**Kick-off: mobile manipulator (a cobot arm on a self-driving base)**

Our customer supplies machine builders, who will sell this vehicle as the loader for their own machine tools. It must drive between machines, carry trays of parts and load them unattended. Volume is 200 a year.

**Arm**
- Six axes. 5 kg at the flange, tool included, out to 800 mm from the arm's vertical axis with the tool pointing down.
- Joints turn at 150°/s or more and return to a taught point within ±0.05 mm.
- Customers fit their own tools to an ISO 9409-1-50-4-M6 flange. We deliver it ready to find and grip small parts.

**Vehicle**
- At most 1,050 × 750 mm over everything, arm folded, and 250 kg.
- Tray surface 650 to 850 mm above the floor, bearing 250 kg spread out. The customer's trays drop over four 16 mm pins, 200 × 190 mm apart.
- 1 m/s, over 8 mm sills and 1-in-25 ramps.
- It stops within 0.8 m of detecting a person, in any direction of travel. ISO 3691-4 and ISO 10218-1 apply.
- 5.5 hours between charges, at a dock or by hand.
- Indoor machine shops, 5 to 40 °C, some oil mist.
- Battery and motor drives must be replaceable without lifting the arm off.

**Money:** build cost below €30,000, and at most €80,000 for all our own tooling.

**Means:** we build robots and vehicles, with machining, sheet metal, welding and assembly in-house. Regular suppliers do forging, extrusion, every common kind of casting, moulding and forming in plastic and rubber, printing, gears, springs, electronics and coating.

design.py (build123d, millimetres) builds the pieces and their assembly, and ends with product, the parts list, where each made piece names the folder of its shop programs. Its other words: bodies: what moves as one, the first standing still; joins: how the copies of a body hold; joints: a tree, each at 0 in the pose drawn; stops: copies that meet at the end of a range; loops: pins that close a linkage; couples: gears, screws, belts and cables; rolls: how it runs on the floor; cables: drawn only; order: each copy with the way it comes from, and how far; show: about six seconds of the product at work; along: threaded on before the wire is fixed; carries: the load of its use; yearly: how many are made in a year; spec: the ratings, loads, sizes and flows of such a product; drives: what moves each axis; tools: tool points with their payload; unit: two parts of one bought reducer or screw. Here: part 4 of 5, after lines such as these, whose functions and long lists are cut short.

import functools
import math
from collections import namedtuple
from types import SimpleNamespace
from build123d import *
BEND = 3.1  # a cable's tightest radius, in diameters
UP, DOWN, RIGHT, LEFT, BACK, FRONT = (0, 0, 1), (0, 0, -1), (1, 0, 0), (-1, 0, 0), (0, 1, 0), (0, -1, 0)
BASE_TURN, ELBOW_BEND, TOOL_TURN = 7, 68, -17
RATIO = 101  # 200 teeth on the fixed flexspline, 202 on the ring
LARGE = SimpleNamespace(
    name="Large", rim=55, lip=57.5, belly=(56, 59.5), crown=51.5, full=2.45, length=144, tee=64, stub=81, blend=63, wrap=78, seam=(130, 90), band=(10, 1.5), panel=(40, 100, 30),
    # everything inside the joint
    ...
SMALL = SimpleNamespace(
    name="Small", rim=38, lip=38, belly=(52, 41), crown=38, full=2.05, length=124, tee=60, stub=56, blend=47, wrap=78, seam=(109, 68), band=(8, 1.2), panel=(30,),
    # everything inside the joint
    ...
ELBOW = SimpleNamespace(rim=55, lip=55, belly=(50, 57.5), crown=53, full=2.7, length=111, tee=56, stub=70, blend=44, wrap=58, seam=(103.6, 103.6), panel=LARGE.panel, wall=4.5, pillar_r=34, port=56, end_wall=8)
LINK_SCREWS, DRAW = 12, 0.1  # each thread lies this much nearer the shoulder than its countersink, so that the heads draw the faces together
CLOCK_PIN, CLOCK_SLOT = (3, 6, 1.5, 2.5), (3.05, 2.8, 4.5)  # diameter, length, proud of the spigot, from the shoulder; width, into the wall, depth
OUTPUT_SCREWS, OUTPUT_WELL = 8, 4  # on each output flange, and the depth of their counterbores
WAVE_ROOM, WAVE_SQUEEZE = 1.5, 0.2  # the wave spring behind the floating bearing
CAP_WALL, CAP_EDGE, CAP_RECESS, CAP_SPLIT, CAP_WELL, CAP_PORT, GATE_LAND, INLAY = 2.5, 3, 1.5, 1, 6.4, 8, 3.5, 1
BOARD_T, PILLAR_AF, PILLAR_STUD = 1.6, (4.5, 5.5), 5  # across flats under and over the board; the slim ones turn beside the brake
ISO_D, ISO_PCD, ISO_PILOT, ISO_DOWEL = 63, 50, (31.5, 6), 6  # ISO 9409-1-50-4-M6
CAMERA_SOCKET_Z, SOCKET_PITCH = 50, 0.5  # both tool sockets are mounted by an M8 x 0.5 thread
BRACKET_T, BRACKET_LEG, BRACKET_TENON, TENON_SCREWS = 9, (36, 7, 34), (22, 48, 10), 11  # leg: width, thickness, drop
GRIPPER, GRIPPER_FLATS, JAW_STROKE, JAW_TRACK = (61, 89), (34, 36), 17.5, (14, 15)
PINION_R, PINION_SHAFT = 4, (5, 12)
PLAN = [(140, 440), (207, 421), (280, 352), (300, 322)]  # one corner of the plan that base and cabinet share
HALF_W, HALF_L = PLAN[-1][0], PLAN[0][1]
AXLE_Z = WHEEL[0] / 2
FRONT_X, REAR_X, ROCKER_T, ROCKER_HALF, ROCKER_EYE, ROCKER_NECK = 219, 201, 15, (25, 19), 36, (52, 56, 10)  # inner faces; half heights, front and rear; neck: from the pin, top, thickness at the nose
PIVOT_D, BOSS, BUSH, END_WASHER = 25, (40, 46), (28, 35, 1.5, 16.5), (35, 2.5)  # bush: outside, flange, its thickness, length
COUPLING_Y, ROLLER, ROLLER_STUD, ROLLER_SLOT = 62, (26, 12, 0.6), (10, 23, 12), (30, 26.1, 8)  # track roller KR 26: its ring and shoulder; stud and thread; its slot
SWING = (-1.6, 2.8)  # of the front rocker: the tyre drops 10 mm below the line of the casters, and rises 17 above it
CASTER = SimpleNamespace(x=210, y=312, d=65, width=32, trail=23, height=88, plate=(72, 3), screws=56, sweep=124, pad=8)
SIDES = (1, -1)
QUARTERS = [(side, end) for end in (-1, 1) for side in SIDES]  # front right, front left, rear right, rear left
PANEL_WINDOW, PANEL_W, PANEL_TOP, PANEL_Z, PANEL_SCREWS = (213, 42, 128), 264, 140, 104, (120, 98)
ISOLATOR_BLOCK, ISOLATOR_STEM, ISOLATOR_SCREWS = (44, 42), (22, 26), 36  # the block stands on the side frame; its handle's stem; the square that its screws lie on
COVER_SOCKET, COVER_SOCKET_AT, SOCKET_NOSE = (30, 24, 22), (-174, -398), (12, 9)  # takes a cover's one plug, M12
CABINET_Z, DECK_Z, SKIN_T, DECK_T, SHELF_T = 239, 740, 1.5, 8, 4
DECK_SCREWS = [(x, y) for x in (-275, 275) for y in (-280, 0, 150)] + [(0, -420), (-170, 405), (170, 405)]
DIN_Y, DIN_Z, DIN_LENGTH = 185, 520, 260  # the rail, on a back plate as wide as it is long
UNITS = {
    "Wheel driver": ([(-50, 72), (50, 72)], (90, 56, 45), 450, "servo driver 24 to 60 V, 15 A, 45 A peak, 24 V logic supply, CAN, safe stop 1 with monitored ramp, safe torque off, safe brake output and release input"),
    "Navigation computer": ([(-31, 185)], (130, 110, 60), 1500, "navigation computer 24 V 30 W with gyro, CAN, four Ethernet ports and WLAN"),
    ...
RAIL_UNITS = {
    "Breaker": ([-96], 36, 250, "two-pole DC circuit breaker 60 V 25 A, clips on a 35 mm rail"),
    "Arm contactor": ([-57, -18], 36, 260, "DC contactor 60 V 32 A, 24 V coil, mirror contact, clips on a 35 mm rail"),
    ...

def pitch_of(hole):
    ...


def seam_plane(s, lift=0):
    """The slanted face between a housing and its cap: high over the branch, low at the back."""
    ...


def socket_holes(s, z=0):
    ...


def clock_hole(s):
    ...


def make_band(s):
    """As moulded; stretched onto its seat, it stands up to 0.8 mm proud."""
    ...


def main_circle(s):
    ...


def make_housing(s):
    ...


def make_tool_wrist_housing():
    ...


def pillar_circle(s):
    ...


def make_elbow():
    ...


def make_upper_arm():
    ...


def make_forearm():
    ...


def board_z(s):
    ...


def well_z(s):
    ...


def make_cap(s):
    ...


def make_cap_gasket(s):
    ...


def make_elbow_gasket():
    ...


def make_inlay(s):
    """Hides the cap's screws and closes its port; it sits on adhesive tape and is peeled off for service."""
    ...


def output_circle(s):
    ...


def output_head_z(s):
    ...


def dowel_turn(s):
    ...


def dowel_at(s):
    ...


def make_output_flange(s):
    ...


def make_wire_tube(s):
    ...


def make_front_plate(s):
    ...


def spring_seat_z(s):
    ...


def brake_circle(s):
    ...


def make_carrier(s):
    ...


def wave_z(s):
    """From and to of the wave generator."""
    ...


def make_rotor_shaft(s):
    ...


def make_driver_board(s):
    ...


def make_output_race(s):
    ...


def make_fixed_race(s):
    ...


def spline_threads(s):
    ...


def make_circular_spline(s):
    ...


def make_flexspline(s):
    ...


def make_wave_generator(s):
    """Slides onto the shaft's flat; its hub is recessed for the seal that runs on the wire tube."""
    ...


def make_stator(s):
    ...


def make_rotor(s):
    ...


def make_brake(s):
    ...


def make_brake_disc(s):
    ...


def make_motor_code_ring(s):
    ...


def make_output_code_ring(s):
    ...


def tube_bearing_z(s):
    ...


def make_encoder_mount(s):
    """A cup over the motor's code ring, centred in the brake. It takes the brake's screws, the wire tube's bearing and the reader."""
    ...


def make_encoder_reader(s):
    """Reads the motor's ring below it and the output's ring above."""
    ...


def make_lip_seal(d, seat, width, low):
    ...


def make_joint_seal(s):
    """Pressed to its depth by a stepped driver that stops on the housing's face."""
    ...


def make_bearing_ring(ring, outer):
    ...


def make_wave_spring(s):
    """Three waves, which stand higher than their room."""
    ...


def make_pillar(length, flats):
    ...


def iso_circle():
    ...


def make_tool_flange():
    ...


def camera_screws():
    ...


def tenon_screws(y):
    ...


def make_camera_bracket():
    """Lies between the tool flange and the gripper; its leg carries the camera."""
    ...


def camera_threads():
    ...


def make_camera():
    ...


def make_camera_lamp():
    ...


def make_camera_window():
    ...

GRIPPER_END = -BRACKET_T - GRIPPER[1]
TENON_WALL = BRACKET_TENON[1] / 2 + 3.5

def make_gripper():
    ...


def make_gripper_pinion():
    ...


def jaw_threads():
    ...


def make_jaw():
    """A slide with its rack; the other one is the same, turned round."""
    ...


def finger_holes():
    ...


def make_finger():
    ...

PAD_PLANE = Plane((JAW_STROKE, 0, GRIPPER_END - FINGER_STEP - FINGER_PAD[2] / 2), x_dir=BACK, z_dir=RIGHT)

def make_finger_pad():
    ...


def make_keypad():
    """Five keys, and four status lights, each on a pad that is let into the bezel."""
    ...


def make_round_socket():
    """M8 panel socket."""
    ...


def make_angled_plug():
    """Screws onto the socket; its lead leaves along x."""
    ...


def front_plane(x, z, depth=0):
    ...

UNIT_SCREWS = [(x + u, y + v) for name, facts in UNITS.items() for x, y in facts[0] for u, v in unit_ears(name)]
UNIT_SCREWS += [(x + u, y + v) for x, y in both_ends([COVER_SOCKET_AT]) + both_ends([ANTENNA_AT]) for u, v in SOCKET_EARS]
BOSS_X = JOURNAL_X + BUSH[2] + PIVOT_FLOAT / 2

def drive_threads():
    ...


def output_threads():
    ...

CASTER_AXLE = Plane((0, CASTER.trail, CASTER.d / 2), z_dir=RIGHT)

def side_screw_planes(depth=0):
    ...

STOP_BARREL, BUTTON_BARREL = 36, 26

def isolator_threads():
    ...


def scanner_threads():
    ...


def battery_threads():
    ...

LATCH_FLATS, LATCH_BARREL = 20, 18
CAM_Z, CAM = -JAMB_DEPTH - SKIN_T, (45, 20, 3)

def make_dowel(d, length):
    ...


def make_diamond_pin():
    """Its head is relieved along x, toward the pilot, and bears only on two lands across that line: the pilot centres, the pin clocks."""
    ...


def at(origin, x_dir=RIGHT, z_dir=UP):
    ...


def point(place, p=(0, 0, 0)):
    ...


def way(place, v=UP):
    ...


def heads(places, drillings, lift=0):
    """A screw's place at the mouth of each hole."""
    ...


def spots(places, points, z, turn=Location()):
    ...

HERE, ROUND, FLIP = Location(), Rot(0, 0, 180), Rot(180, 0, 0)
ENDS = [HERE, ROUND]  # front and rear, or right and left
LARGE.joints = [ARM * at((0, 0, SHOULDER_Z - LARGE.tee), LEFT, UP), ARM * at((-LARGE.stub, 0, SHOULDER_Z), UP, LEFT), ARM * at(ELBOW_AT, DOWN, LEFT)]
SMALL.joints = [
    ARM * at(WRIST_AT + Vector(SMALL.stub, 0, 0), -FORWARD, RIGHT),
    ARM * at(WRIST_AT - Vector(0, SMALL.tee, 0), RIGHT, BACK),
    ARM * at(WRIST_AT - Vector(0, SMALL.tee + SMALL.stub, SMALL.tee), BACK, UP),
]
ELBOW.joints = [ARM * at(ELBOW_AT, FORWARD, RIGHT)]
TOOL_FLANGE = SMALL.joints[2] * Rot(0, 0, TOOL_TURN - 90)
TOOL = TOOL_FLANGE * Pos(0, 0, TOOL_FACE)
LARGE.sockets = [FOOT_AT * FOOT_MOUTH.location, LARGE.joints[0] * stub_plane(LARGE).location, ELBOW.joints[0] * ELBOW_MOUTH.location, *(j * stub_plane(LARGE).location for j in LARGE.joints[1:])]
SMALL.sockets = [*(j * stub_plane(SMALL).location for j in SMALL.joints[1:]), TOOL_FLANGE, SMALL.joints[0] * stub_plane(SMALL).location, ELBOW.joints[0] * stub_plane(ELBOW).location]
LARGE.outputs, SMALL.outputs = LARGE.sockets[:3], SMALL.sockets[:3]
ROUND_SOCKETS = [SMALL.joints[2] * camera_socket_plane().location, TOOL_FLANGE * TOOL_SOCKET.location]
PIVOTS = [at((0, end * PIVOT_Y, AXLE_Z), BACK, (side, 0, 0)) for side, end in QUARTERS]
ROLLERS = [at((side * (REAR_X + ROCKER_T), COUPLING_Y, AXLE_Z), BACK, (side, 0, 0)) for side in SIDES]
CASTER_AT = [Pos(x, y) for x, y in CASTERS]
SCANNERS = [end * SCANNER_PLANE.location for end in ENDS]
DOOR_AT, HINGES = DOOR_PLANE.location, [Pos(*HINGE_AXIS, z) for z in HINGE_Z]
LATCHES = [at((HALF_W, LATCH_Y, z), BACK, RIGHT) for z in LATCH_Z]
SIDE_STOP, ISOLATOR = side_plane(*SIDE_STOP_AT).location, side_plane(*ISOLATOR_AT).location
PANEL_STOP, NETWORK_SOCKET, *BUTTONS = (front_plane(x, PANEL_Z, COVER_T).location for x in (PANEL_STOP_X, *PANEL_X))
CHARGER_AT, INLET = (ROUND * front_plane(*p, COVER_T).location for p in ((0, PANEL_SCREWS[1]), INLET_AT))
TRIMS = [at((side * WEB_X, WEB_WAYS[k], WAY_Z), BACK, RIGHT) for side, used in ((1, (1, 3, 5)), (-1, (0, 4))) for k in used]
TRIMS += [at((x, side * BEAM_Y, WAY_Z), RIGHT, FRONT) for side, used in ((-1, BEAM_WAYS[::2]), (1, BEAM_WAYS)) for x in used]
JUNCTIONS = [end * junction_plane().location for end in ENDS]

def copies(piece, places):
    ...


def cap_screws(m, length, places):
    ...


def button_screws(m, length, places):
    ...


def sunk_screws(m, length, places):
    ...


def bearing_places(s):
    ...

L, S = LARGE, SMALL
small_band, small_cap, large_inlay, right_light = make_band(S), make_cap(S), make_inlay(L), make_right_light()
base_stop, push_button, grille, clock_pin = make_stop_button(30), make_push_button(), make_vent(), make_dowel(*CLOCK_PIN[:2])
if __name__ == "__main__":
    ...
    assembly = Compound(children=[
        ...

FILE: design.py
        *copies(make_output_race(L), L.outputs),  # Large output race
        *copies(make_circular_spline(L), L.outputs),  # Large circular spline
        *cap_screws(L.m, L.screws["reducer"], spots(L.joints, main_circle(L), L.race[0], FLIP)),  # Large reducer screw
        *copies(make_output_flange(L), L.outputs),  # Large output flange
        *copies(make_diamond_pin(), spots(L.outputs, [dowel_at(L)], L.spline[0], Rot(0, 0, dowel_turn(L)))),  # Large dowel
        *copies(make_joint_seal(L), L.joints),  # Large joint seal
        *copies(make_wire_tube(L), L.outputs),  # Large wire tube
        *cap_screws(L.m, L.screws["output"], spots(L.outputs, output_circle(L), output_head_z(L), FLIP)),  # Large output screw
        *copies(make_brake(L), L.joints),  # Large brake
        *copies(make_brake_disc(L), L.joints),  # Large brake disc
        *copies(make_motor_code_ring(L), L.joints),  # Large motor encoder ring
        *copies(make_encoder_mount(L), L.joints),  # Large encoder mount
        *copies(make_encoder_reader(L), L.joints),  # Large encoder reader
        *copies(make_bearing_ring(L.tube_ring, True), spots(L.joints, [(0, 0)], tube_bearing_z(L))),  # Large tube bearing outer
        *copies(make_bearing_ring(L.tube_ring, False), spots(L.outputs, [(0, 0)], tube_bearing_z(L))),  # Large tube bearing inner
        *copies(make_output_code_ring(L), L.outputs),  # Large output encoder ring
        *cap_screws(3, L.screws["brake"], spots(L.joints, brake_circle(L), L.reader)),  # Large brake screw
        *copies(make_pillar(L.pillars[0], PILLAR_AF[0]), spots(L.joints, pillar_circle(L), L.back)),  # Large board pillar
        *copies(make_driver_board(L), spots(L.joints, [(0, 0)], board_z(L))),  # Large driver board
        *copies(make_pillar(L.pillars[1], PILLAR_AF[1]), spots(L.joints, pillar_circle(L), board_z(L) + BOARD_T)),  # Large cap pillar
        *copies(make_cap_gasket(L), [j * seam_plane(L).location for j in L.joints]),  # Large cap gasket
        *copies(make_cap(L), L.joints),  # Large cap
        *cap_screws(3, 8, spots(L.joints, pillar_circle(L), well_z(L))),  # Large cap screw
        *copies(large_inlay, spots(L.joints, [(0, 0)], L.length - CAP_RECESS) + spots(ELBOW.joints, [(0, 0)], ELBOW.length - CAP_RECESS)),  # Large inlay
        *sunk_screws(L.m, L.screws["link"], heads(L.sockets, socket_holes(L, DRAW), DRAW)),  # Large link screw
        *copies(clock_pin, heads(L.sockets, clock_hole(L), CLOCK_PIN[2] - CLOCK_PIN[1])),  # Large clocking pin
        *copies(make_band(L), L.sockets),  # Large band
        L.sockets[3] * make_upper_arm(),  # Upper arm-1
        ELBOW.joints[0] * make_elbow(),  # Elbow-1
        ELBOW.joints[0] * Pos(0, 0, ELBOW.seam[0]) * make_elbow_gasket(),  # Elbow gasket-1
        ELBOW.joints[0] * make_cap(ELBOW),  # Elbow cap-1
        *cap_screws(3, 8, spots(ELBOW.joints, pillar_circle(ELBOW), well_z(ELBOW))),  # Elbow cap screw
        S.sockets[4] * make_forearm(),  # Forearm-1
        *copies(make_housing(S), S.joints[:2]),  # Small housing
        S.joints[2] * make_tool_wrist_housing(),  # Tool wrist housing-1
        *copies(make_carrier(S), S.joints),  # Small carrier
        *copies(make_front_plate(S), S.joints),  # Small front plate
        *copies(make_lip_seal(S.ring[0], *S.seal, S.boss[1]), S.joints),  # Small lip seal
        *copies(make_bearing_ring(S.ring, True), bearing_places(S)),  # Small bearing outer
        *copies(make_bearing_ring(S.ring, False), bearing_places(S)),  # Small bearing inner
        *copies(make_wave_spring(S), spots(S.joints, [(0, 0)], spring_seat_z(S), FLIP)),  # Small wave spring
        *copies(make_stator(S), S.joints),  # Small stator
        *copies(make_rotor(S), S.joints),  # Small rotor
        *copies(make_rotor_shaft(S), S.joints),  # Small rotor shaft
        *copies(make_wave_generator(S), S.joints),  # Small wave generator
        *copies(make_lip_seal(S.tube[0], *S.tube_seal, wave_z(S)[0]), S.joints),  # Small tube seal
        *copies(make_flexspline(S), S.joints),  # Small flexspline
        *copies(make_fixed_race(S), S.joints),  # Small fixed race
        *copies(make_output_race(S), S.outputs),  # Small output race
        *copies(make_circular_spline(S), S.outputs),  # Small circular spline
        *cap_screws(S.m, S.screws["reducer"], spots(S.joints, main_circle(S), S.race[0], FLIP)),  # Small reducer screw
        *copies(make_output_flange(S), S.outputs),  # Small output flange
        *copies(make_diamond_pin(), spots(S.outputs, [dowel_at(S)], S.spline[0], Rot(0, 0, dowel_turn(S)))),  # Small dowel
        *copies(make_joint_seal(S), S.joints),  # Small joint seal
        *copies(make_wire_tube(S), S.outputs),  # Small wire tube
        *cap_screws(S.m, S.screws["output"], spots(S.outputs, output_circle(S), output_head_z(S), FLIP)),  # Small output screw
        *copies(make_brake(S), S.joints),  # Small brake
        *copies(make_brake_disc(S), S.joints),  # Small brake disc
        *copies(make_motor_code_ring(S), S.joints),  # Small motor encoder ring
        *copies(make_encoder_mount(S), S.joints),  # Small encoder mount
        *copies(make_encoder_reader(S), S.joints),  # Small encoder reader
        *copies(make_bearing_ring(S.tube_ring, True), spots(S.joints, [(0, 0)], tube_bearing_z(S))),  # Small tube bearing outer
        *copies(make_bearing_ring(S.tube_ring, False), spots(S.outputs, [(0, 0)], tube_bearing_z(S))),  # Small tube bearing inner
        *copies(make_output_code_ring(S), S.outputs),  # Small output encoder ring
        *cap_screws(3, S.screws["brake"], spots(S.joints, brake_circle(S), S.reader)),  # Small brake screw
        *copies(make_pillar(S.pillars[0], PILLAR_AF[0]), spots(S.joints, pillar_circle(S), S.back)),  # Small board pillar
        *copies(make_driver_board(S), spots(S.joints, [(0, 0)], board_z(S))),  # Small driver board
        *copies(make_pillar(S.pillars[1], PILLAR_AF[1]), spots(S.joints, pillar_circle(S), board_z(S) + BOARD_T)),  # Small cap pillar
        *copies(make_cap_gasket(S), [j * seam_plane(S).location for j in S.joints]),  # Small cap gasket
        *copies(small_cap, S.joints),  # Small cap
        *cap_screws(3, 6, spots(S.joints, pillar_circle(S), well_z(S))),  # Small cap screw
        *copies(make_inlay(S), spots(S.joints[:2], [(0, 0)], S.length - CAP_RECESS)),  # Small inlay
        S.joints[2] * Pos(0, 0, S.length - CAP_RECESS) * make_keypad(),  # Keypad-1
        *sunk_screws(S.m, S.screws["link"], heads(S.sockets, socket_holes(S, DRAW), DRAW)),  # Small link screw
        *copies(clock_pin, heads(S.sockets, clock_hole(S), CLOCK_PIN[2] - CLOCK_PIN[1])),  # Small clocking pin
        *copies(small_band, S.sockets[:4]),  # Small band
        S.sockets[4] * small_band,  # Forearm band-1
        TOOL_FLANGE * make_tool_flange(),  # Tool flange-1
        *copies(make_round_socket(), ROUND_SOCKETS),  # Tool socket
        *copies(make_angled_plug(), ROUND_SOCKETS),  # Tool plug
        TOOL * Pos(ISO_PCD / 2, 0, -8) * make_dowel(ISO_DOWEL, 14),  # Tool dowel-1
        TOOL * make_camera_bracket(),  # Camera bracket-1
        *cap_screws(6, 10, spots([TOOL], iso_circle(), 6.2 - BRACKET_T, FLIP)),  # Tool screw
        TOOL * make_camera(),  # Camera-1
        TOOL * make_camera_lamp(),  # Camera lamp-1
        TOOL * make_camera_window(),  # Camera window-1
        *button_screws(3, 12, [TOOL * at(p, RIGHT, BACK) for p in camera_screws()]),  # Camera screw
        TOOL * make_gripper(),  # Gripper-1
        *button_screws(4, 10, [TOOL * at(p, RIGHT, BACK) for p in tenon_screws(TENON_WALL)]),  # Gripper screw
        TOOL * make_gripper_pinion(),  # Gripper pinion-1
        *copies(make_jaw(), [TOOL * end for end in ENDS]),  # Jaw
        *copies(make_finger(), [TOOL * end for end in ENDS]),  # Finger
        *sunk_screws(3, 8, heads([TOOL * end for end in ENDS], finger_holes())),  # Finger screw
        *copies(make_finger_pad(), [TOOL * end * PAD_PLANE.location for end in ENDS]),  # Finger pad
    ])


# ---------------------------------------------------------------- the product
WHITE, ARM_GREY, BLACK, BLUE = "#d9d9d9 paint", "#cfcfcf paint", "#1c1c1c paint", "#2f3a7e plastic"
ALUMINIUM, CAST, PLATE, SHEET = "aluminium 6061-T6", "aluminium A356", "mild steel S235", "steel DC01"  # castings are heat-treated to T6 before machining


def made(name, material, finish, folder=None, **more):
    return {name: {"folder": (folder or name).lower().replace(" ", "_"), "material": material, "finish": finish, **more}}


def bought(name, sold_as, finish=None, material=None, grams=None, threads=None, **more):
    facts = {"bought": sold_as, "finish": finish, "material": material, "grams": grams, "threads": threads, **more}
    return {name: {key: value for key, value in facts.items() if value}}


def tapped(drillings):
    return [{"male": False, "d": h.d, "pitch": pitch_of(h), "from": list(h.at), "to": list(Vector(h.at) + Vector(h.along) * h.depth)} for h in drillings]


def thread(male, d, pitch, start, end):
    return [{"male": male, "d": d, "pitch": pitch, "from": [0, 0, start], "to": [0, 0, end]}]


def bearing_pieces(name, sold_as, ring):
    facts = {} if sold_as.startswith("BEARING") else dict(finish="steel", material="steel", grams=round(ring[2] ** 2 / 250, 1))
    return {**bought(f"{name} outer", sold_as, **facts), **bought(f"{name} inner", sold_as, **facts)}


def joint_pieces(s, size, watts, holding, metal, grams):
    n, reducer = s.name, f"high-torque strain wave reducer size {size}, 100:1, hat type, {s.mouth} mm, with crossed roller output bearing"
    motor, brake = f"frameless servo motor {s.stator_d} mm, 48 V {watts} W, 3000 rpm", f"spring-applied brake 24 V 6 W, {holding} N m"
    pillars = zip((f"{n} board pillar", f"{n} cap pillar"), s.pillars, PILLAR_AF)
    seals = {"lip seal": (s.ring[0], *s.seal), "tube seal": (s.tube[0], *s.tube_seal), "joint seal": (s.seam_seal[0], s.mouth, s.seam_seal[1])}
    spring = "wave spring washer {} x {} x {}, {} N".format(*s.wave_spring) + f" at {WAVE_ROOM} mm, 3 mm free"
    parts = [
        made(f"{n} housing", CAST, ARM_GREY), made(f"{n} cap", "ABS", "#cfcfcf plastic"), made(f"{n} inlay", "ABS", "#c4c4c4 plastic"), made(f"{n} band", "rubber NBR", BLUE),
        made(f"{n} carrier", ALUMINIUM, "aluminium"), made(f"{n} front plate", *metal), made(f"{n} output flange", *metal), made(f"{n} encoder mount", ALUMINIUM, "aluminium"),
        made(f"{n} rotor shaft", "steel C45", "blackened steel"), made(f"{n} wire tube", "steel C45", "blackened steel"), made(f"{n} driver board", "FR4", "green"),
        bought(f"{n} stator", motor, "copper", "steel", grams[0]), bought(f"{n} rotor", motor, "steel", "steel", grams[1]),
        bought(f"{n} wave generator", reducer, "steel", "steel", grams[2]), bought(f"{n} flexspline", reducer, "steel", "steel", grams[3]),
        bought(f"{n} circular spline", reducer, "steel", "steel", grams[4], tapped(spline_threads(s))),
        bought(f"{n} output race", reducer, "steel", "steel", grams[5]), bought(f"{n} fixed race", reducer, "blackened steel", "steel", grams[6]),
        bought(f"{n} brake", brake, "blackened steel", "steel", grams[7]), bought(f"{n} brake disc", brake, "steel", "steel", grams[8]),
        bought(f"{n} motor encoder ring", f"magnetic code ring {s.code[0]} mm, incremental", "dark grey plastic", "steel", grams[9]),
        bought(f"{n} output encoder ring", f"magnetic code ring {s.code[0]} mm, absolute, 19 bit", "dark grey plastic", "steel", grams[9]),
        bought(f"{n} encoder reader", f"dual encoder read head for {s.code[0]} mm rings, 3.3 V, SPI", "black plastic", "plastic", grams[10]),
        bearing_pieces(f"{n} bearing", s.bearing, s.ring), bearing_pieces(f"{n} tube bearing", s.tube_bearing, s.tube_ring),
        bought(f"{n} wave spring", spring, "blackened steel", "spring steel", round(s.wave_spring[0] ** 2 / 3000, 1), flexible=True),
        *(bought(f"{n} {use}", "shaft seal {} x {} x {}".format(*sizes), "black rubber", "rubber NBR", round(sizes[1] ** 2 / 450)) for use, sizes in seals.items()),
        bought(f"{n} dowel", "diamond locating pin, hardened and ground, shank 3 m6 x 4, relieved head 2.96 x 4", "steel", "steel", 0.4),
        bought(f"{n} clocking pin", "ISO2338 {}x{}".format(*CLOCK_PIN)),
        *(bought(name, f"hexagon pillar M3 x {length}, {flats} across flats, male and female", "brass", "brass", round(length * flats**2 / 150), thread(True, 3, 0.5, 0, -PILLAR_STUD) + thread(False, 3, 0.5, length, length - 7)) for name, length, flats in pillars),
        bought(f"{n} reducer screw", f"ISO4762 M{s.m}x{s.screws['reducer']}"), bought(f"{n} output screw", f"ISO4762 M{s.m}x{s.screws['output']}"),
        bought(f"{n} brake screw", f"ISO4762 M3x{s.screws['brake']}"), bought(f"{n} link screw", f"ISO10642 M{s.m}x{s.screws['link']}"),
    ]
    return {name: facts for part in parts for name, facts in part.items()}


DRIVE = "wheel drive: servo motor 48 V 400 W with 1.3 N m brake and encoder, planetary gearbox 20:1"
SWIVEL, LATCH, DOOR_HINGE = "swivel caster 65 mm, polyurethane on steel, 200 kg", "quarter-turn latch with wing knob", "butt hinge 38 x 42, 180 degrees"
GRIP, EYE, STOP = "parallel gripper with servo motor 24 V 12 W and rack and pinion gearbox, 50 N, 35 mm stroke", "smart camera 24 V 10 W with ring light", "emergency stop button 22 mm, two break contacts, 24 V 3 A"
FILTER_FAN, TRACK_ROLLER = "filter fan 116 x 116, snap-in, 24 V 2 W", "track roller KR 26 on a stud, hardened, with needle bearing"
BUTTON_THREAD, STOP_THREAD = thread(True, 16, 1, 0, -BUTTON_BARREL), thread(True, 22, 1, 0, -STOP_BARREL)
# Screws of the arm are class 12.9 (countersunk: 10.9), the others 8.8; all in the arm and the running gear go in with thread locker.
SCREWS = {
    "Caster screw": "ISO4762 M6x10", "Pivot screw": "ISO4762 M8x16", "Fuse screw": "ISO4762 M4x8", "Drive screw": "ISO4762 M5x25", "Hub screw": "ISO4762 M5x16", "Hub cap screw": "ISO7380 M3x8",
    "Battery screw": "ISO4762 M5x12", "Unit screw": "ISO4762 M4x8", "Scanner screw": "ISO4762 M5x12", "Scanner foot screw": "ISO4762 M5x10", "Frame screw": "ISO4762 M5x10", "Cover screw": "ISO7380 M4x8",
    "Contact screw": "ISO7380 M4x10", "Riser bolt": "ISO4762 M8x80", "Hinge nut": "CLINCH M4", "Hinge screw": "ISO10642 M4x8", "Cam screw": "ISO7380 M5x8", "Controller screw": "ISO4762 M4x8",
    "Rail nut": "CLINCH M4", "Rail screw": "ISO7380 M4x6", "Deck screw": "ISO10642 M4x12", "Block screw": "ISO4762 M6x25", "Arm plate bolt": "ISO4762 M8x35", "Foot dowel": "ISO2338 6x16", "Foot bolt": "ISO4762 M8x25",
    "Socket screw": "ISO7380 M3x8", "Large cap screw": "ISO4762 M3x8", "Elbow cap screw": "ISO4762 M3x8", "Small cap screw": "ISO4762 M3x6", "Tool dowel": "ISO2338 6x14", "Tool screw": "ISO4762 M6x10",
    "Camera screw": "ISO7380 M3x12", "Gripper screw": "ISO7380 M4x10", "Finger screw": "ISO10642 M3x8", "Isolator screw": "ISO10642 M4x10", "Lid screw": "ISO7380 M4x6",
}
PIECES = [
    *(made(name, PLATE, BLACK) for name in ("Floor plate", "Web", "Cross beam", "Chassis post", "Pivot post", "Battery guide", "Caster pad", "Scanner bracket", "Side frame", "Button panel", "Charging panel", "Top plate", "Riser wall", "Riser post")),
    *(made(name, PLATE, WHITE) for name in ("Cabinet floor", "Rail", "Upright", "Arm bar", "Roof frame")),
    *(made(name, SHEET, WHITE) for name in ("Back plate", "Front skin", "Rear skin", "Stop box", "Jamb", "Door", "Hatch lid")),
    *(made(name, CAST, ARM_GREY) for name in ("Foot", "Upper arm", "Elbow", "Forearm", "Tool wrist housing")),
    *(made(name, ALUMINIUM, "aluminium") for name in ("Arm plate", "Tool flange", "Camera bracket")),
    *(made(name, "structural steel S355", BLACK) for name in ("Pivot pin", "Front rocker", "Rear rocker", "Rocker boss")),
    made("Wheel hub", ALUMINIUM, "#14488f paint"), made("Tyre", "TPU", "#2c2838 rubber"),
    made("Hub cap", "aluminium 5052-H32", "#2e2e2e paint"), made("Front cover", "ABS", WHITE), made("Rear cover", "ABS", WHITE),
    made("Right light", "resin", "#19e6f0 plastic"), made("Left light", "resin", "#19e6f0 plastic"), made("Stop cup", "PA12", "#c8c8c8 plastic"),
    made("Deck", "aluminium 5052-H32", WHITE), made("Tray pin", "stainless steel 303", "stainless steel"), made("Deck block", ALUMINIUM, "#222222 paint"), made("Finger", ALUMINIUM, "#3a3a3a paint"),
    made("Finger pad", "rubber NBR", "black rubber"), made("Elbow cap", "ABS", "#cfcfcf plastic"), made("Forearm band", "rubber NBR", "#8a8a8a plastic", "Small band"),
    joint_pieces(LARGE, 25, 500, 2, ("steel C45", "blackened steel"), (540, 150, 150, 160, 210, 320, 470, 270, 42, 22, 3)),
    joint_pieces(SMALL, 14, 140, 0.5, ("aluminium 7075-T6", "aluminium"), (150, 36, 35, 55, 50, 90, 180, 84, 15, 7, 2)),
    *(made(name, "foam", "#c4c4c4 rubber") for name in ("Large cap gasket", "Small cap gasket", "Elbow gasket")),
    *(bought(name, size) for name, size in SCREWS.items()),
    *(bought(name, facts[3], "#6b7075 paint", "aluminium", facts[2]) for name, facts in UNITS.items()),
    *(bought(name, facts[3], "#9aa0a4 plastic", "plastic", facts[2]) for name, facts in RAIL_UNITS.items()),
    bought("Battery", "lithium iron phosphate battery 51.2 V 32 Ah with protection board, thermistor and charge counter on CAN", "#27445c paint", "steel", 16500, tapped(battery_threads())),
    bought("Main fuse", "fuse 80 V 60 A in its holder", "#6b7075 paint", "plastic", 150),
    bought("Arm controller", "arm controller, 30 to 60 V DC in with soft start, 24 V logic supply, 48 V 20 A out with current limit and electronic fuse, fan and braking resistors", "#44484c paint", "steel", 12000),
    bought("Wheel drive", DRIVE, "#303030 paint", "steel", 2900, tapped(drive_threads())), bought("Wheel drive output", DRIVE, "steel", "steel", 600, tapped(output_threads())),
    bought("Caster plate", SWIVEL, "zinc steel", "steel", 150), bought("Caster fork", SWIVEL, "zinc steel", "steel", 220), bought("Caster wheel", SWIVEL, "#808080 plastic", "polyurethane", 330),
    bought("Pivot bush", "flanged wrapped bush 25 x 28 x 16.5, PTFE on bronze", "bronze", "bronze", 18), bought("Pivot washer", "wide washer 8.4 x 35 x 2.5", "zinc steel", "steel", 18),
    bought("Roller stud", TRACK_ROLLER, "steel", "steel", 30, thread(True, ROLLER_STUD[0], 1, ROLLER_STUD[2] - ROLLER_STUD[1], -ROLLER_STUD[1])), bought("Roller ring", TRACK_ROLLER, "steel", "steel", 30),
    bought("Roller nut", "thin nut M10 x 1", "zinc steel", "steel", 6, thread(False, ROLLER_STUD[0], 1, 0, -5)),
    bought("Scanner", "safety laser scanner 24 V 4 W, 275 degrees, with scan data on Ethernet", "#2a2a2a plastic", "plastic", 670, tapped(scanner_threads())),
    bought("Corner lamp", "LED module 24 V 0.5 W, self-adhesive", "white plastic", "plastic", 4), bought("Bumper", "safety switch edge 24 V with end caps, self-adhesive", "black rubber", "rubber EPDM", 170),
    bought("Stop button", STOP, "#c62f2f plastic", "plastic", 30, STOP_THREAD), bought("Cabinet stop button", STOP + ", 40 mm head", "#c62f2f plastic", "plastic", 35, STOP_THREAD),
    bought("Stop ring", "yellow legend ring for a 22 mm stop button", "#c9a416 plastic", "plastic", 1),
    bought("Network socket", "RJ45 panel socket 22 mm", "#333333 plastic", "plastic", 15, thread(True, 22, 1, 0, -BUTTON_BARREL)),
    *(bought(f"{use} button", f"push button 16 mm, 24 V 2 A, {colour}", finish, "plastic", 12, BUTTON_THREAD) for use, colour, finish in (
        ("Power", "white", "white plastic"), ("Start", "green", "#4fb8ae plastic"), ("Reset", "yellow", "#c9b273 plastic"), ("Brake", "plain", "#8a8a8a plastic"))),
    bought("Power lamp", "panel indicator LED 5 mm, 24 V 0.2 W", "white plastic", "brass", 2, thread(True, 5, 0.5, 0, -10)), bought("Lamp nut", "panel nut M5 x 0.5", "zinc steel", "steel", 1, thread(False, 5, 0.5, 0, -4)),
    bought("Ring nut", "panel nut M22 x 1", "zinc steel", "steel", 5, thread(False, 22, 1, 0, -4)), bought("Button nut", "panel nut M16 x 1", "zinc steel", "steel", 3, thread(False, 16, 1, 0, -4)),
    bought("Isolator plate", "isolator front plate 48 x 48", "#d2a90f plastic", "plastic", 12), bought("Isolator handle", "isolator handle, 22 mm mounting", "#cf3520 plastic", "plastic", 30, thread(True, 22, 1, -5, -ISOLATOR_STEM[1])),
    bought("Isolator block", "isolator switch block 80 V 63 A, with shrouded terminals", "black plastic", "plastic", 110, thread(False, 22, 1, 0, -17) + tapped(isolator_threads())),
    bought("Antenna", "antenna 2.4 and 5 GHz, 3 dBi, in a plastic radome on a screw-down foot, with coaxial lead and RP-SMA plug", "black plastic", "plastic", 35),
    bought("Cable clip", "self-adhesive cable clip for a 3 mm lead", "black plastic", "PA6", 1),
    bought("Cover socket", "M12 socket in a surface box, 8 pins, keyed, 30 V 2 A", "black plastic", "plastic", 30, thread(True, SOCKET_NOSE[0], 1, COVER_SOCKET[2], COVER_SOCKET[2] + SOCKET_NOSE[1])),
    bought("Cover plug", "M12 plug, 8 pins, keyed, on a coiled lead", "black plastic", "plastic", 45, thread(False, SOCKET_NOSE[0], 1, 0, SOCKET_NOSE[1] - 1)),
    bought("Cover junction", "junction box, 8 ways, 30 V 2 A, with cord grip, self-adhesive", "black plastic", "plastic", 12),
    bought("Charging contacts", "two-pole charging contact plate 60 V 30 A", "copper", "plastic", 180),
    bought("Charging socket", "two-pole charging socket 22 mm, 60 V 20 A, touch-proof, with cap", "black plastic", "plastic", 25, thread(True, 22, 1, 0, -BUTTON_BARREL)),
    bought("Top plate grommet", "grommet for a 60 mm hole in 5 mm plate", "black rubber", "rubber EPDM", 12), bought("Floor grommet", "grommet for a 60 mm hole in 4 mm plate", "black rubber", "rubber EPDM", 11),
    bought("Cable gland", "cable gland M16 x 1.5, long thread, for 5 to 10 mm cable", "#bdbdbd plastic", "PA6", 8, thread(True, 16, 1.5, 0, DECK_T + 4)),
    bought("Gland nut", "lock nut M16 x 1.5", "#bdbdbd plastic", "PA6", 1, thread(False, 16, 1.5, 0, -4)), bought("Edge trim", "edge grommet strip for 5 mm plate, cut to length", "black rubber", "rubber EPDM", 9),
    bought("Door gasket", "foam sealing strip 12 x 5, self-adhesive", "black rubber", "foam", 18),
    bought("Hinge leaf", DOOR_HINGE, "chrome", "zinc", 25), bought("Door leaf", DOOR_HINGE, "chrome", "zinc", 22),
    bought("Latch body", LATCH, "chrome", "zinc", 45, thread(True, 22, 1, 0, -LATCH_BARREL)), bought("Latch knob", LATCH, "#3c3c3c plastic", "zinc", 50, thread(False, 5, 0.8, CAM_Z - CAM[2] + 0.2, CAM_Z - CAM[2] + 9.2)),
    bought("Latch cam", "latch cam 45 mm", "zinc steel", "steel", 22), bought("Vent", "louvred filter grille 116 x 116, snap-in", "#b9b9b9 plastic", "ABS", 110),
    bought("Fan grille", FILTER_FAN, "#b9b9b9 plastic", "ABS", 110), bought("Fan", FILTER_FAN, "black plastic", "plastic", 75),
    bought("Mounting rail", f"top-hat rail 35 x 7.5 x {DIN_LENGTH}", "zinc steel", "steel", 90),
    bought("Arm socket", "heavy-duty connector socket, size 3A, 48 V 20 A and bus", "#a8a8a8 paint", "zinc", 45), bought("Arm plug", "heavy-duty connector plug, size 3A, with gland and locking lever", "#a8a8a8 paint", "zinc", 90),
    bought("Tool socket", "M8 panel socket, 8 pins, 24 V 2 A", "steel", "brass", 5, thread(True, 8, SOCKET_PITCH, 0, -5) + thread(True, 8, 1, 2, 8)),
    bought("Tool plug", "M8 angled plug, 8 pins", "black plastic", "plastic", 8, thread(False, 8, 1, 3, 8)), bought("Keypad", "self-adhesive keypad, five keys and four LEDs, 3.3 V", "#3a3a3a plastic", "plastic", 10),
    bought("Camera", EYE, "#dcdcdc paint", "aluminium", 240, tapped(camera_threads())), bought("Camera lamp", EYE, "#2a2a2a plastic", "plastic", 30), bought("Camera window", EYE, "#b5b5b5 plastic", "glass", 6),
    bought("Gripper", GRIP, "#5f8089 paint", "aluminium", 450), bought("Gripper pinion", GRIP, "steel", "steel", 4), bought("Jaw", GRIP, "blackened steel", "steel", 25, tapped(jaw_threads())),
]


def some(name, count, k=0):
    """The k-th batch of so many copies."""
    return [f"{name}-{k * count + i + 1}" for i in range(count)]


def unit_copies(units):
    return [name for unit, facts in units.items() for name in some(unit, len(facts[0]))]


def put(names, side=None, travel=60, **more):
    step = {"put": [names] if isinstance(names, str) else names, **more}
    return {**step, "from": list(side), "travel": travel} if side else step


def group(name, steps, side=None, travel=60):
    return [{"group": name, "steps": steps}, put("@" + name, side, travel)]


def screw_in(names, places, travel=30):
    """One step for each way that the screws point."""
    batches = {}
    for name, place in zip(names, places):
        batches.setdefault(tuple(way(place)), []).append(name)
    return [put(batch, side, travel) for side, batch in batches.items()]


AXES = ["base", "shoulder", "elbow", "wrist 1", "wrist 2", "wrist 3"]
LINKS = ["vehicle", "shoulder", "upper arm", "forearm", "first wrist", "second wrist", "tool"]
POSE = [BASE_TURN, 0, -ELBOW_BEND, 90 - ELBOW_BEND, 0, TOOL_TURN]
TRAVEL = [360, 360, 160, 360, 360, 360]
GRIP_TURN = math.floor(math.degrees(JAW_STROKE / PINION_R))


class Module:
    """One of the arm's six joints. The first two carry their housing on the link that they move."""

    def __init__(self, i):
        self.s, self.k = (LARGE, i) if i < 3 else (SMALL, i - 3)
        self.axis, self.rotor, self.at = AXES[i], f"{AXES[i]} rotor", self.s.joints[self.k]
        self.case, self.out = (LINKS[i + 1], LINKS[i]) if i < 2 else (LINKS[i], LINKS[i + 1])
        self.ratio, self.driven = (-RATIO, "flexspline") if i < 2 else (RATIO, "circular spline")
        self.housing, self.inlay = ("Tool wrist housing-1", "Keypad-1") if i == 5 else (self.one("housing"), self.one("inlay"))

    def each(self, part, count):
        return some(f"{self.s.name} {part}", count, self.k)

    def one(self, part):
        return self.each(part, 1)[0]


MODULES = [Module(i) for i in range(6)]
HANDS, QUARTER_NAMES = ["right", "left"], ["front right", "front left", "rear right", "rear left"]
ROCKERS = some("Front rocker", 2) + some("Rear rocker", 2)
BANDS = {"Large": some("Large band", 5), "Small": some("Small band", 4) + ["Forearm band-1"]}
SOCKET_OWNERS = {
    "Large": [("Foot-1", "vehicle"), ("Large housing-1", "shoulder"), ("Elbow-1", "forearm"), ("Large housing-2", "upper arm"), ("Large housing-3", "upper arm")],
    "Small": [("Small housing-2", "first wrist"), ("Tool wrist housing-1", "second wrist"), ("Tool flange-1", "tool"), ("Small housing-1", "forearm"), ("Elbow-1", "forearm")],
}
SPIGOT_OWNERS = {name: some(f"{name} output flange", 3) + [link] * 2 for name, link in (("Large", "Upper arm-1"), ("Small", "Forearm-1"))}


def list_bodies():
    bodies = {name: [] for name in LINKS}
    for m in MODULES:
        ones = lambda *parts: [m.one(part) for part in parts]
        bodies[m.case] += [m.housing, m.inlay, *ones("carrier", "front plate", "lip seal", "joint seal", "wave spring", "stator", "flexspline", "fixed race", "brake")]
        bodies[m.case] += ones("encoder mount", "encoder reader", "tube bearing outer", "driver board", "cap gasket", "cap")
        bodies[m.case] += m.each("bearing outer", 2) + m.each("reducer screw", m.s.count) + [name for part in ("brake screw", "board pillar", "cap pillar", "cap screw") for name in m.each(part, 3)]
        bodies[m.out] += ones("output race", "circular spline", "output flange", "dowel", "wire tube", "tube bearing inner", "output encoder ring") + m.each("output screw", OUTPUT_SCREWS)
        bodies[m.rotor] = ones("rotor shaft", "rotor", "wave generator", "tube seal", "brake disc", "motor encoder ring") + m.each("bearing inner", 2)
    for s in (LARGE, SMALL):
        for k, (_, body) in enumerate(SOCKET_OWNERS[s.name]):
            bodies[body] += some(f"{s.name} link screw", LINK_SCREWS, k) + [f"{s.name} clocking pin-{k + 1}", BANDS[s.name][k]]
    bodies["upper arm"] += ["Upper arm-1"]
    bodies["forearm"] += ["Elbow-1", "Elbow gasket-1", "Elbow cap-1", "Large inlay-4", "Forearm-1", *some("Elbow cap screw", 3)]
    bodies["second wrist"] += ["Tool socket-1", "Tool plug-1"]
    bodies["tool"] += ["Tool flange-1", "Tool socket-2", "Tool plug-2", "Tool dowel-1", "Camera bracket-1", "Camera-1", "Camera lamp-1", "Camera window-1", "Gripper-1"]
    bodies["tool"] += some("Tool screw", 4) + some("Camera screw", 2) + some("Gripper screw", 2)
    bodies["pinion"] = ["Gripper pinion-1"]
    bodies["door"] = ["Door-1", "Fan grille-1", "Fan-1", "Cable clip-1", *some("Door leaf", 2), *some("Hinge nut", 4, 1), *some("Hinge screw", 4, 1), *some("Latch body", 2), *some("Ring nut", 2, 2)]
    for k, side in enumerate(HANDS):
        bodies[f"{side} jaw"] = [f"Jaw-{k + 1}", f"Finger-{k + 1}", f"Finger pad-{k + 1}", *some("Finger screw", 2, k)]
        bodies[f"front {side} rocker"] = [f"Wheel drive-{k + 1}", *some("Drive screw", 4, k)]
        bodies[f"rear {side} rocker"], bodies[f"{side} roller"] = [f"Roller stud-{k + 1}", f"Roller nut-{k + 1}"], [f"Roller ring-{k + 1}"]
        bodies[f"{side} wheel"] = [f"{name}-{k + 1}" for name in ("Wheel drive output", "Wheel hub", "Tyre", "Hub cap")] + some("Hub screw", 6, k) + some("Hub cap screw", 6, k)
        bodies[f"latch {k + 1}"] = [f"{name}-{k + 1}" for name in ("Latch knob", "Latch cam", "Cam screw")]
    for k, name in enumerate(QUARTER_NAMES):
        bodies[f"{name} rocker"] += [ROCKERS[k], *(f"{part}-{k + 1}" for part in ("Rocker boss", "Caster pad", "Caster plate")), *some("Pivot bush", 2, k), *some("Caster screw", 4, k)]
        bodies[f"{name} fork"], bodies[f"{name} caster"] = [f"Caster fork-{k + 1}"], [f"Caster wheel-{k + 1}"]
    return bodies


def hinge(name, on, moves, place, axis=UP, **more):
    return {"name": name, "type": "hinge", "on": on, "moves": moves, "at": point(place), "axis": way(place, axis), **more}

def list_joints():
    # The controller keeps the arm clear of itself and of the cabinet
    joints = [hinge(AXES[i], LINKS[i], LINKS[i + 1], m.at * Pos(0, 0, sum(m.s.race) / 2), range=[-TRAVEL[i] - POSE[i], TRAVEL[i] - POSE[i]]) for i, m in enumerate(MODULES)]
    joints += [hinge(m.rotor, m.case, m.rotor, m.at * Pos(0, 0, sum(m.s.stator) / 2)) for m in MODULES]
    joints += [hinge("grip", "tool", "pinion", TOOL * Pos(0, 0, GRIPPER_END + JAW_TRACK[1]), range=[0, GRIP_TURN])]
    for k, side in enumerate(HANDS):
        joints += [
            {"name": f"{side} jaw", "type": "slide", "on": "tool", "moves": f"{side} jaw", "at": point(TOOL, (0, 0, GRIPPER_END + 5)), "axis": way(TOOL * ENDS[k], LEFT), "range": [0, JAW_STROKE]},
            hinge(f"{side} suspension", "vehicle", f"front {side} rocker", PIVOTS[k] * Pos(0, 0, BOSS_X + BOSS[1] / 2), (0, 0, SIDES[k]), range=list(SWING)),
            hinge(f"rear {side} pivot", "vehicle", f"rear {side} rocker", PIVOTS[k + 2] * Pos(0, 0, BOSS_X + BOSS[1] / 2), (0, 0, SIDES[k])),
            hinge(f"{side} roller", f"rear {side} rocker", f"{side} roller", ROLLERS[k] * Pos(0, 0, ROLLER[1] / 2)),
            hinge(f"{side} wheel", f"front {side} rocker", f"{side} wheel", Pos(SIDES[k] * (FRONT_X + ROCKER_T / 2), 0, AXLE_Z), RIGHT),
        ]
    for name, place in zip(QUARTER_NAMES, CASTER_AT):
        joints += [hinge(f"{name} swivel", f"{name} rocker", f"{name} fork", place * Pos(0, 0, CASTER.height - 8)), hinge(f"{name} caster", f"{name} fork", f"{name} caster", place * CASTER_AXLE.location)]
    joints += [hinge("door", "vehicle", "door", HINGES[0], range=[0, 180], after={"latch 1": 90, "latch 2": 90}, holds_by="hand")]
    return joints + [hinge(f"latch {k + 1}", "door", f"latch {k + 1}", place, range=[0, 90], holds_by=[f"Latch knob-{k + 1}", f"Latch body-{k + 1}"]) for k, place in enumerate(LATCHES)]


def list_joins():
    joins = []
    for m in MODULES:
        one, shaft = m.one, m.one("rotor shaft")
        pressed = [(one(part), one(seat)) for part, seat in (
            ("stator", "carrier"), ("lip seal", "front plate"), ("tube seal", "wave generator"), ("tube bearing outer", "encoder mount"), ("wire tube", "output flange"), ("dowel", "output flange"))]
        pressed += [(ring, shaft) for ring in m.each("bearing inner", 2)] + [(one("joint seal"), m.housing)]
        bonded = [(one(part), shaft) for part in ("rotor", "wave generator", "brake disc", "motor encoder ring")] + [(one(part), one("wire tube")) for part in ("tube bearing inner", "output encoder ring")]
        bonded += [(m.each("bearing outer", 2)[0], one("front plate")), (one("encoder reader"), one("encoder mount")), (m.inlay, one("cap")), (one("cap gasket"), m.housing)]
        joins += [[a, b, "press"] for a, b in pressed] + [[a, b, "glue"] for a, b in bonded]
    joins += [[f"{name} clocking pin-{k + 1}", owner, "press"] for name, owners in SPIGOT_OWNERS.items() for k, owner in enumerate(owners)]
    joins += [[band, owner, "press"] for name in BANDS for band, (owner, _) in zip(BANDS[name], SOCKET_OWNERS[name])]
    welded = [(name, "Floor plate-1") for part, count in (("Web", 2), ("Cross beam", 2), ("Chassis post", 4), ("Pivot post", 4)) for name in some(part, count)]
    welded += [(web, beam) for web in some("Web", 2) for beam in some("Cross beam", 2)] + list(zip(some("Battery guide", 2), some("Web", 2)))
    for k, rocker in enumerate(ROCKERS):
        welded += [(f"Pivot pin-{k + 1}", f"Web-{k % 2 + 1}")] + [(f"{part}-{k + 1}", rocker) for part in ("Rocker boss", "Caster pad")]
    welded += [(name, "Top plate-1") for name in some("Riser wall", 2) + some("Riser post", 8)]
    welded += [(rail, "Cabinet floor-1") for rail in some("Rail", 2)] + [(rail, "Roof frame-1") for rail in some("Rail", 2, 1)]
    welded += [(f"Upright-{k + 1}", f"Rail-{rail + top}") for k, rail in enumerate((1, 2, 2, 1)) for top in (0, 2)]
    welded += [(bar, rail) for bar in some("Arm bar", 2) for rail in some("Rail", 2, 1)] + [("Back plate-1", "Rail-2"), ("Back plate-1", "Rail-4")]
    welded += [(skin, plate) for skin in ("Front skin-1", "Rear skin-1") for plate in ("Cabinet floor-1", "Roof frame-1")]
    welded += [(name, "Front skin-1") for name in ("Stop box-1", "Jamb-1", "Rear skin-1")]
    pressed = [(bush, f"Rocker boss-{k + 1}") for k in range(4) for bush in some("Pivot bush", 2, k)]
    pressed += [(pin, "Deck-1") for pin in some("Tray pin", 4)] + [(dowel, "Arm plate-1") for dowel in some("Foot dowel", 2)] + [("Tool dowel-1", "Camera bracket-1")]
    pressed += [(nut, "Front skin-1") for nut in some("Hinge nut", 4)] + [(nut, "Door-1") for nut in some("Hinge nut", 4, 1)] + [(nut, "Back plate-1") for nut in some("Rail nut", 2)]
    glued = [("Large inlay-4", "Elbow cap-1"), ("Elbow gasket-1", "Elbow-1"), ("Stop cup-1", "Rear cover-1"), ("Door gasket-1", "Jamb-1"), *zip(some("Finger pad", 2), some("Finger", 2))]
    glued += [("Cable clip-1", "Door-1"), ("Cable clip-2", "Jamb-1")]
    for k, cover in enumerate(("Front cover-1", "Rear cover-1")):
        lights = [f"Right light-{k + 1}", f"Left light-{k + 1}"]
        glued += [(name, cover) for name in (*lights, f"Bumper-{k + 1}", f"Cover junction-{k + 1}")] + [(lamp, lights[i // 2]) for i, lamp in enumerate(some("Corner lamp", 4, k))]
    snapped = [("Fan grille-1", "Door-1"), ("Vent-1", "Rear skin-1"), ("Arm plug-1", "Arm socket-1"), *((name, "Mounting rail-1") for name in unit_copies(RAIL_UNITS))]
    kinds = (("weld", welded), ("press", pressed), ("glue", glued), ("snap", snapped), ("overmould", [(f"Tyre-{k}", f"Wheel hub-{k}") for k in (1, 2)]))
    return joins + [[a, b, kind] for kind, pairs in kinds for a, b in pairs]


def pin_step(s, k):
    return put(f"{s.name} clocking pin-{k + 1}", way(*heads([s.sockets[k]], clock_hole(s))), 10)


def module_steps(m):
    """A joint on the bench: motor and reducer enter from the output end, brake, encoders and board from the cap's end. No press goes through a bearing's balls."""
    s, out, cap, one = m.s, way(m.at, DOWN), way(m.at), m.one
    front, rear = zip(m.each("bearing outer", 2), m.each("bearing inner", 2))
    rotor = group(f"{m.axis} shaft", [put(one("rotor shaft")), put(one("rotor"), cap, 70), put(list(front), out, 40), put(list(rear), cap, 40)], out, 110)
    plate = group(f"{m.axis} front plate", [put(one("front plate")), put(one("lip seal"), out, 20)], out, 50)
    motor = group(f"{m.axis} motor", [put(one("carrier")), put(one("stator"), out, 50), put(one("wave spring"), out, 60), *rotor, *plate], out, 120)
    reducer = [put([one(part) for part in ("fixed race", "output race", "circular spline", "flexspline", "wave generator")]), put(one("tube seal"), out, 20)]
    flange = [put(one("output flange")), put(one("dowel"), cap, 20), pin_step(s, m.k), put(one("wire tube"), cap, 30)]
    mount = [put(one("encoder mount")), put([one("tube bearing outer"), one("tube bearing inner")], cap, 20), put(one("encoder reader"), cap, 20)]
    return [
        put(m.housing), *motor, *group(f"{m.axis} reducer", reducer, out, 50), put(m.each("reducer screw", s.count), out, 70), put(one("joint seal"), out, 20),
        *group(f"{m.axis} flange", flange, out, 130), put(m.each("output screw", OUTPUT_SCREWS), out, 40),
        put([one("brake"), one("brake disc")], cap, 60), put(one("motor encoder ring"), cap, 40), *group(f"{m.axis} mount", mount, cap, 40), put(m.each("brake screw", 3), cap, 60),
        put(one("output encoder ring"), cap, 40), put(m.each("board pillar", 3), cap, 60), put(one("driver board"), cap, 40), put(m.each("cap pillar", 3), cap, 30),
    ]


def socket_steps(s, k):
    # The band waits on the neck while the two are joined, and is then drawn over the screws
    return screw_in(some(f"{s.name} link screw", LINK_SCREWS, k), heads([s.sockets[k]], socket_holes(s)), 20) + [put(BANDS[s.name][k], in_place="opened")]


def rocker_steps(k):
    """A rocker is welded, bored and bushed on the bench, takes its drive or its roller, and slides onto its pin."""
    n, hand, (side, end) = k + 1, k % 2 + 1, QUARTERS[k]
    out, back, (inner, outer) = (side, 0, 0), (-side, 0, 0), some("Pivot bush", 2, k)
    steps = [put(ROCKERS[k]), put(f"Rocker boss-{n}", back if end < 0 else out, 60), put(f"Caster pad-{n}", DOWN, 100), put(inner, back, 20), put(outer, out, 20)]
    if end < 0:
        steps += [put([f"Wheel drive-{hand}", f"Wheel drive output-{hand}"], back, 80), put(some("Drive screw", 4, k), out, 40)]
    else:
        steps += [put([f"Roller stud-{hand}", f"Roller ring-{hand}"], out, 30), put(f"Roller nut-{hand}", back, 20)]
    steps = group(f"{QUARTER_NAMES[k]} rocker", steps, out, 300) + [put(f"Pivot washer-{n}", out, 70), put(f"Pivot screw-{n}", out, 90)]
    return steps + [put([f"Caster {part}-{n}" for part in ("plate", "fork", "wheel")], DOWN, 100), put(some("Caster screw", 4, k), DOWN, 100)]


def base_steps():
    steps = [put("Floor plate-1"), *(put(some(*batch), UP, 160) for batch in (("Web", 2), ("Cross beam", 2), ("Chassis post", 4), ("Pivot post", 4), ("Battery guide", 2)))]
    steps += screw_in(some("Pivot pin", 4), PIVOTS, 170) + [put(some("Edge trim", len(TRIMS)), in_place="threaded")]
    for k, out in enumerate((RIGHT, LEFT)):
        n = k + 1
        steps += rocker_steps(k + 2) + rocker_steps(k)
        # The hub comes from the mould with its tyre on
        steps += group(f"wheel {n}", [put(f"Wheel hub-{n}"), put(f"Tyre-{n}", in_place="poured")], out, 60)
        steps += [put(some("Hub screw", 6, k), out, 50), put(f"Hub cap-{n}", out, 20), put(some("Hub cap screw", 6, k), out, 20)]
    isolator = [put("Side frame-1"), put("Isolator block-1", way(ISOLATOR, DOWN), 50), put(some("Isolator screw", 2), way(ISOLATOR), 20)]
    steps += group("isolator frame", isolator, UP, 160) + [put("Side frame-2", UP, 160)]
    steps += [put(unit_copies(UNITS) + some("Cover socket", 2) + some("Antenna", 2), UP, 160), put(some("Unit screw", len(UNIT_SCREWS)), UP, 160)]
    steps += group("battery", [put("Battery-1"), put("Main fuse-1", FRONT, 20), put(some("Fuse screw", 2), FRONT, 50)], FRONT, 340) + [put(some("Battery screw", 2), FRONT, 90)]
    out, back = way(PANEL_STOP), way(PANEL_STOP, DOWN)
    front = [put("Button panel-1"), put("Stop ring-1", out, 20), put(["Stop button-1", "Network socket-1", "Power lamp-1", *(f"{use} button-1" for use in ("Power", "Start", "Reset", "Brake"))], out, 50)]
    front += [put(names, back, 50) for names in ("Lamp nut-1", some("Ring nut", 2), some("Button nut", 4))]
    out, back = way(CHARGER_AT), way(CHARGER_AT, DOWN)
    rear = [put("Charging panel-1"), put(["Charging contacts-1", "Charging socket-1"], out, 40), put(some("Contact screw", 2), out, 20), put("Ring nut-7", back, 40)]
    steps += group("front panel", front, FRONT, 60) + group("rear panel", rear, BACK, 60) + [put(some("Frame screw", 12), UP, 160)]
    riser = [put("Top plate-1"), put(some("Riser post", 8), UP), put("Riser wall-1", UP), put("Riser wall-2", UP), put("Top plate grommet-1", in_place="opened")]
    for k, place in enumerate(SCANNERS):
        scanner = [put(f"Scanner bracket-{k + 1}"), put(f"Scanner-{k + 1}", way(place, FRONT), 20), put(some("Scanner screw", 2, k), way(place, BACK), 20)]
        riser += group(f"scanner {k + 1}", scanner, DOWN, 90) + [put(some("Scanner foot screw", 2, k), DOWN, 40)]
    return steps + group("riser", riser, UP, 70)


def cover_steps():
    """Each cover is wired on the bench, plugged in while it stands before the base, and slid on lengthwise. It comes off the same way to reach battery, fuses and running gear; unplugged, it stops the robot."""
    steps, out, back = [], way(SIDE_STOP), way(SIDE_STOP, DOWN)
    for k, (cover, end) in enumerate(zip(("Front cover-1", "Rear cover-1"), ENDS)):
        right, left, lamps = way(end, RIGHT), way(end, LEFT), some("Corner lamp", 4, k)
        fitted = [put(cover), put(f"Right light-{k + 1}", right, 30), put(f"Left light-{k + 1}", left, 30), put(lamps[:2], left, 30), put(lamps[2:], right, 30), put(f"Bumper-{k + 1}", way(end, FRONT), 220)]
        fitted += [put(f"Cover junction-{k + 1}", way(JUNCTIONS[k]), 30)]
        if k:
            fitted += [put("Stop cup-1", out, 30), put("Stop button-2", out, 60), put("Ring nut-3", back, 40)]
        steps += [put(f"Cover plug-{k + 1}", path=[[0, 0, 15], way(end, (0, -80, 0))]), *group(f"cover {k + 1}", fitted, way(end, FRONT), HALF_L + 20)]
    steps += [put("Isolator plate-1", out, 20), put("Isolator handle-1", out, 40)]
    planes = side_screw_planes() + [front_plane(0, PANEL_Z)] * 2
    return steps + screw_in(some("Cover screw", 16), [end * p.location for end in ENDS for p in planes], 20)


def cabinet_steps():
    slant = Vector(PLAN[3][0] - PLAN[2][0], PLAN[3][1] - PLAN[2][1]).normalized()
    shell = [put("Cabinet floor-1"), put(some("Rail", 2), UP), put(some("Upright", 4), UP), put(some("Rail", 2, 1), UP), put("Back plate-1", UP, 480), put(some("Rail nut", 2), LEFT, 20), put(some("Arm bar", 2), UP), put("Roof frame-1", UP)]
    shell += group("front skin", [put("Front skin-1"), put("Stop box-1", BACK, 200), put("Jamb-1", LEFT, 40), put(some("Hinge nut", 4), LEFT, 20)], way(HERE, slant), 200)
    shell += [put("Rear skin-1", way(ROUND, slant), 200), put("Floor grommet-1", in_place="opened")]
    steps = group("cabinet", shell, UP, 20) + [put(some("Riser bolt", 8), UP, 100), put("Arm controller-1", UP, 520), put(some("Controller screw", 4), UP, 520)]
    steps += [put("Cabinet stop button-1", FRONT, 80), put("Ring nut-4", path=[[0, 35, 0], [0, 0, 120]]), put("Vent-1", LEFT, 40), put("Door gasket-1", RIGHT, 30)]
    off_floor, by_door = [[0, 0, 60], [0, -12, 0], [420, 0, 0]], [[200, 0, 0], [0, -70, 0], [220, 0, 0]]
    steps += [put(names, path=off_floor) for names in ("Hatch lid-1", some("Lid screw", 4))]
    steps += [put(names, path=by_door) for names in ("Mounting rail-1", some("Rail screw", 2), unit_copies(RAIL_UNITS))]
    steps += [put("Cable clip-2", path=[[-20, 0, 0], [0, 0, -60], [80, 0, 0]])]
    door = [put("Door-1"), put(some("Hinge nut", 4, 1), LEFT, 20), put(["Fan grille-1", "Fan-1"], RIGHT, 40), put("Cable clip-1", LEFT, 20)]
    for k in (1, 2):
        door += [put([f"Latch body-{k}", f"Latch knob-{k}"], RIGHT, 40), put(f"Ring nut-{4 + k}", LEFT, 40)]
    steps += group("door", door, RIGHT, 50) + [put([f"Hinge leaf-{k}", f"Door leaf-{k}"], RIGHT, 20) for k in (1, 2)] + [put(some("Hinge screw", 8), RIGHT, 20)]
    steps += [put(f"{part}-{k}", path=[[-50, 0, 0], [0, 0, 440]]) for k in (2, 1) for part in ("Latch cam", "Cam screw")]
    steps += group("deck", [put("Deck-1"), put(some("Tray pin", 4), UP, 20), put("Cable gland-1", DOWN, 20), put("Gland nut-1", UP, 20)], UP, 20) + [put(some("Deck screw", len(DECK_SCREWS)), UP, 20)]
    return steps + [put([*some("Deck block", 2), "Arm plate-1"], UP, 30), put(some("Block screw", 4) + some("Arm plate bolt", 4) + some("Foot dowel", 2), UP, 50)]


def arm_steps():
    def fit(i, side):
        return group(f"{AXES[i]} joint", module_steps(MODULES[i]), side, 30)

    def link(name, s, side):
        return group(name.lower(), [put(f"{name}-1"), pin_step(s, 3), pin_step(s, 4)], side, 30)

    L, S, down = LARGE, SMALL, way(TOOL, DOWN)
    steps = [put("Foot-1", UP, 20), put(some("Foot bolt", 4), UP, 100), put("Arm socket-1", LEFT, 20), put(some("Socket screw", 2), LEFT, 30), put("Arm plug-1", LEFT, 14)]
    steps += fit(0, UP) + socket_steps(L, 0) + fit(1, way(L.sockets[1])) + socket_steps(L, 1) + link("Upper arm", L, UP) + socket_steps(L, 3) + fit(2, UP) + socket_steps(L, 4)
    steps += [put("Elbow-1", way(L.sockets[2], DOWN), 30), *socket_steps(L, 2), *link("Forearm", S, way(S.sockets[4])), *socket_steps(S, 4)]
    steps += fit(3, way(S.sockets[3], DOWN)) + socket_steps(S, 3) + fit(4, way(S.sockets[0], DOWN)) + socket_steps(S, 0) + fit(5, way(S.sockets[1], DOWN)) + socket_steps(S, 1)
    steps += [put("Tool flange-1", down, 30), *socket_steps(S, 2)]
    for m in MODULES:
        steps += [put(m.one("cap gasket"), way(m.at), 80), put(m.one("cap"), way(m.at), 70), put(m.each("cap screw", 3), way(m.at), 20), put(m.inlay, way(m.at), 10)]
    steps += [put(names, way(ELBOW.joints[0]), 20) for names in ("Elbow gasket-1", "Elbow cap-1", some("Elbow cap screw", 3), "Large inlay-4")]
    steps += [put(f"Tool {part}-{k + 1}", way(place), 20) for k, place in enumerate(ROUND_SOCKETS) for part in ("socket", "plug")]
    eye = [put("Camera bracket-1"), put("Tool dowel-1", UP, 20), put(["Camera-1", "Camera lamp-1", "Camera window-1"], way(TOOL, FRONT), 20), put(some("Camera screw", 2), way(TOOL, BACK), 20)]
    steps += group("camera", eye, down, 30) + [put(some("Tool screw", 4), down, 40), put(["Gripper-1", "Gripper pinion-1", *some("Jaw", 2)], down, 50), put(some("Gripper screw", 2), way(TOOL, BACK), 20)]
    steps += [put(names, way(TOOL * ENDS[k], RIGHT), 20) for k in (0, 1) for names in (f"Finger-{k + 1}", some("Finger screw", 2, k))]
    return steps + [put(f"Finger pad-{k + 1}", path=[way(TOOL * end, (-10, 0, 0)), way(TOOL, (0, 0, -20))]) for k, end in enumerate(ENDS)]


def lead(d, finish, *legs):
    """A cable along straight runs with bends of three diameters; each leg is (body, place, point, ...)."""
    marks = [(body, Vector(point(place, p))) for body, place, *points in legs for p in points]
    runs = [(b - a).normalized() for (_, a), (_, b) in zip(marks, marks[1:])]
    through = [(*marks[0], runs[0])]
    for (body, p), u, v in zip(marks[1:], runs, runs[1:]):
        reach = BEND * d * math.tan(math.radians(u.get_angle(v)) / 2)
        through += [(body, p - u * reach, u), (body, p + v * reach, v)] if reach > 0.1 else [(body, p, u)]
    through.append((*marks[-1], runs[-1]))
    return {"d": d, "finish": f"{finish} rubber", "through": [[body, [round(c, 2) for c in p], [round(c, 4) for c in v]] for body, p, v in through]}
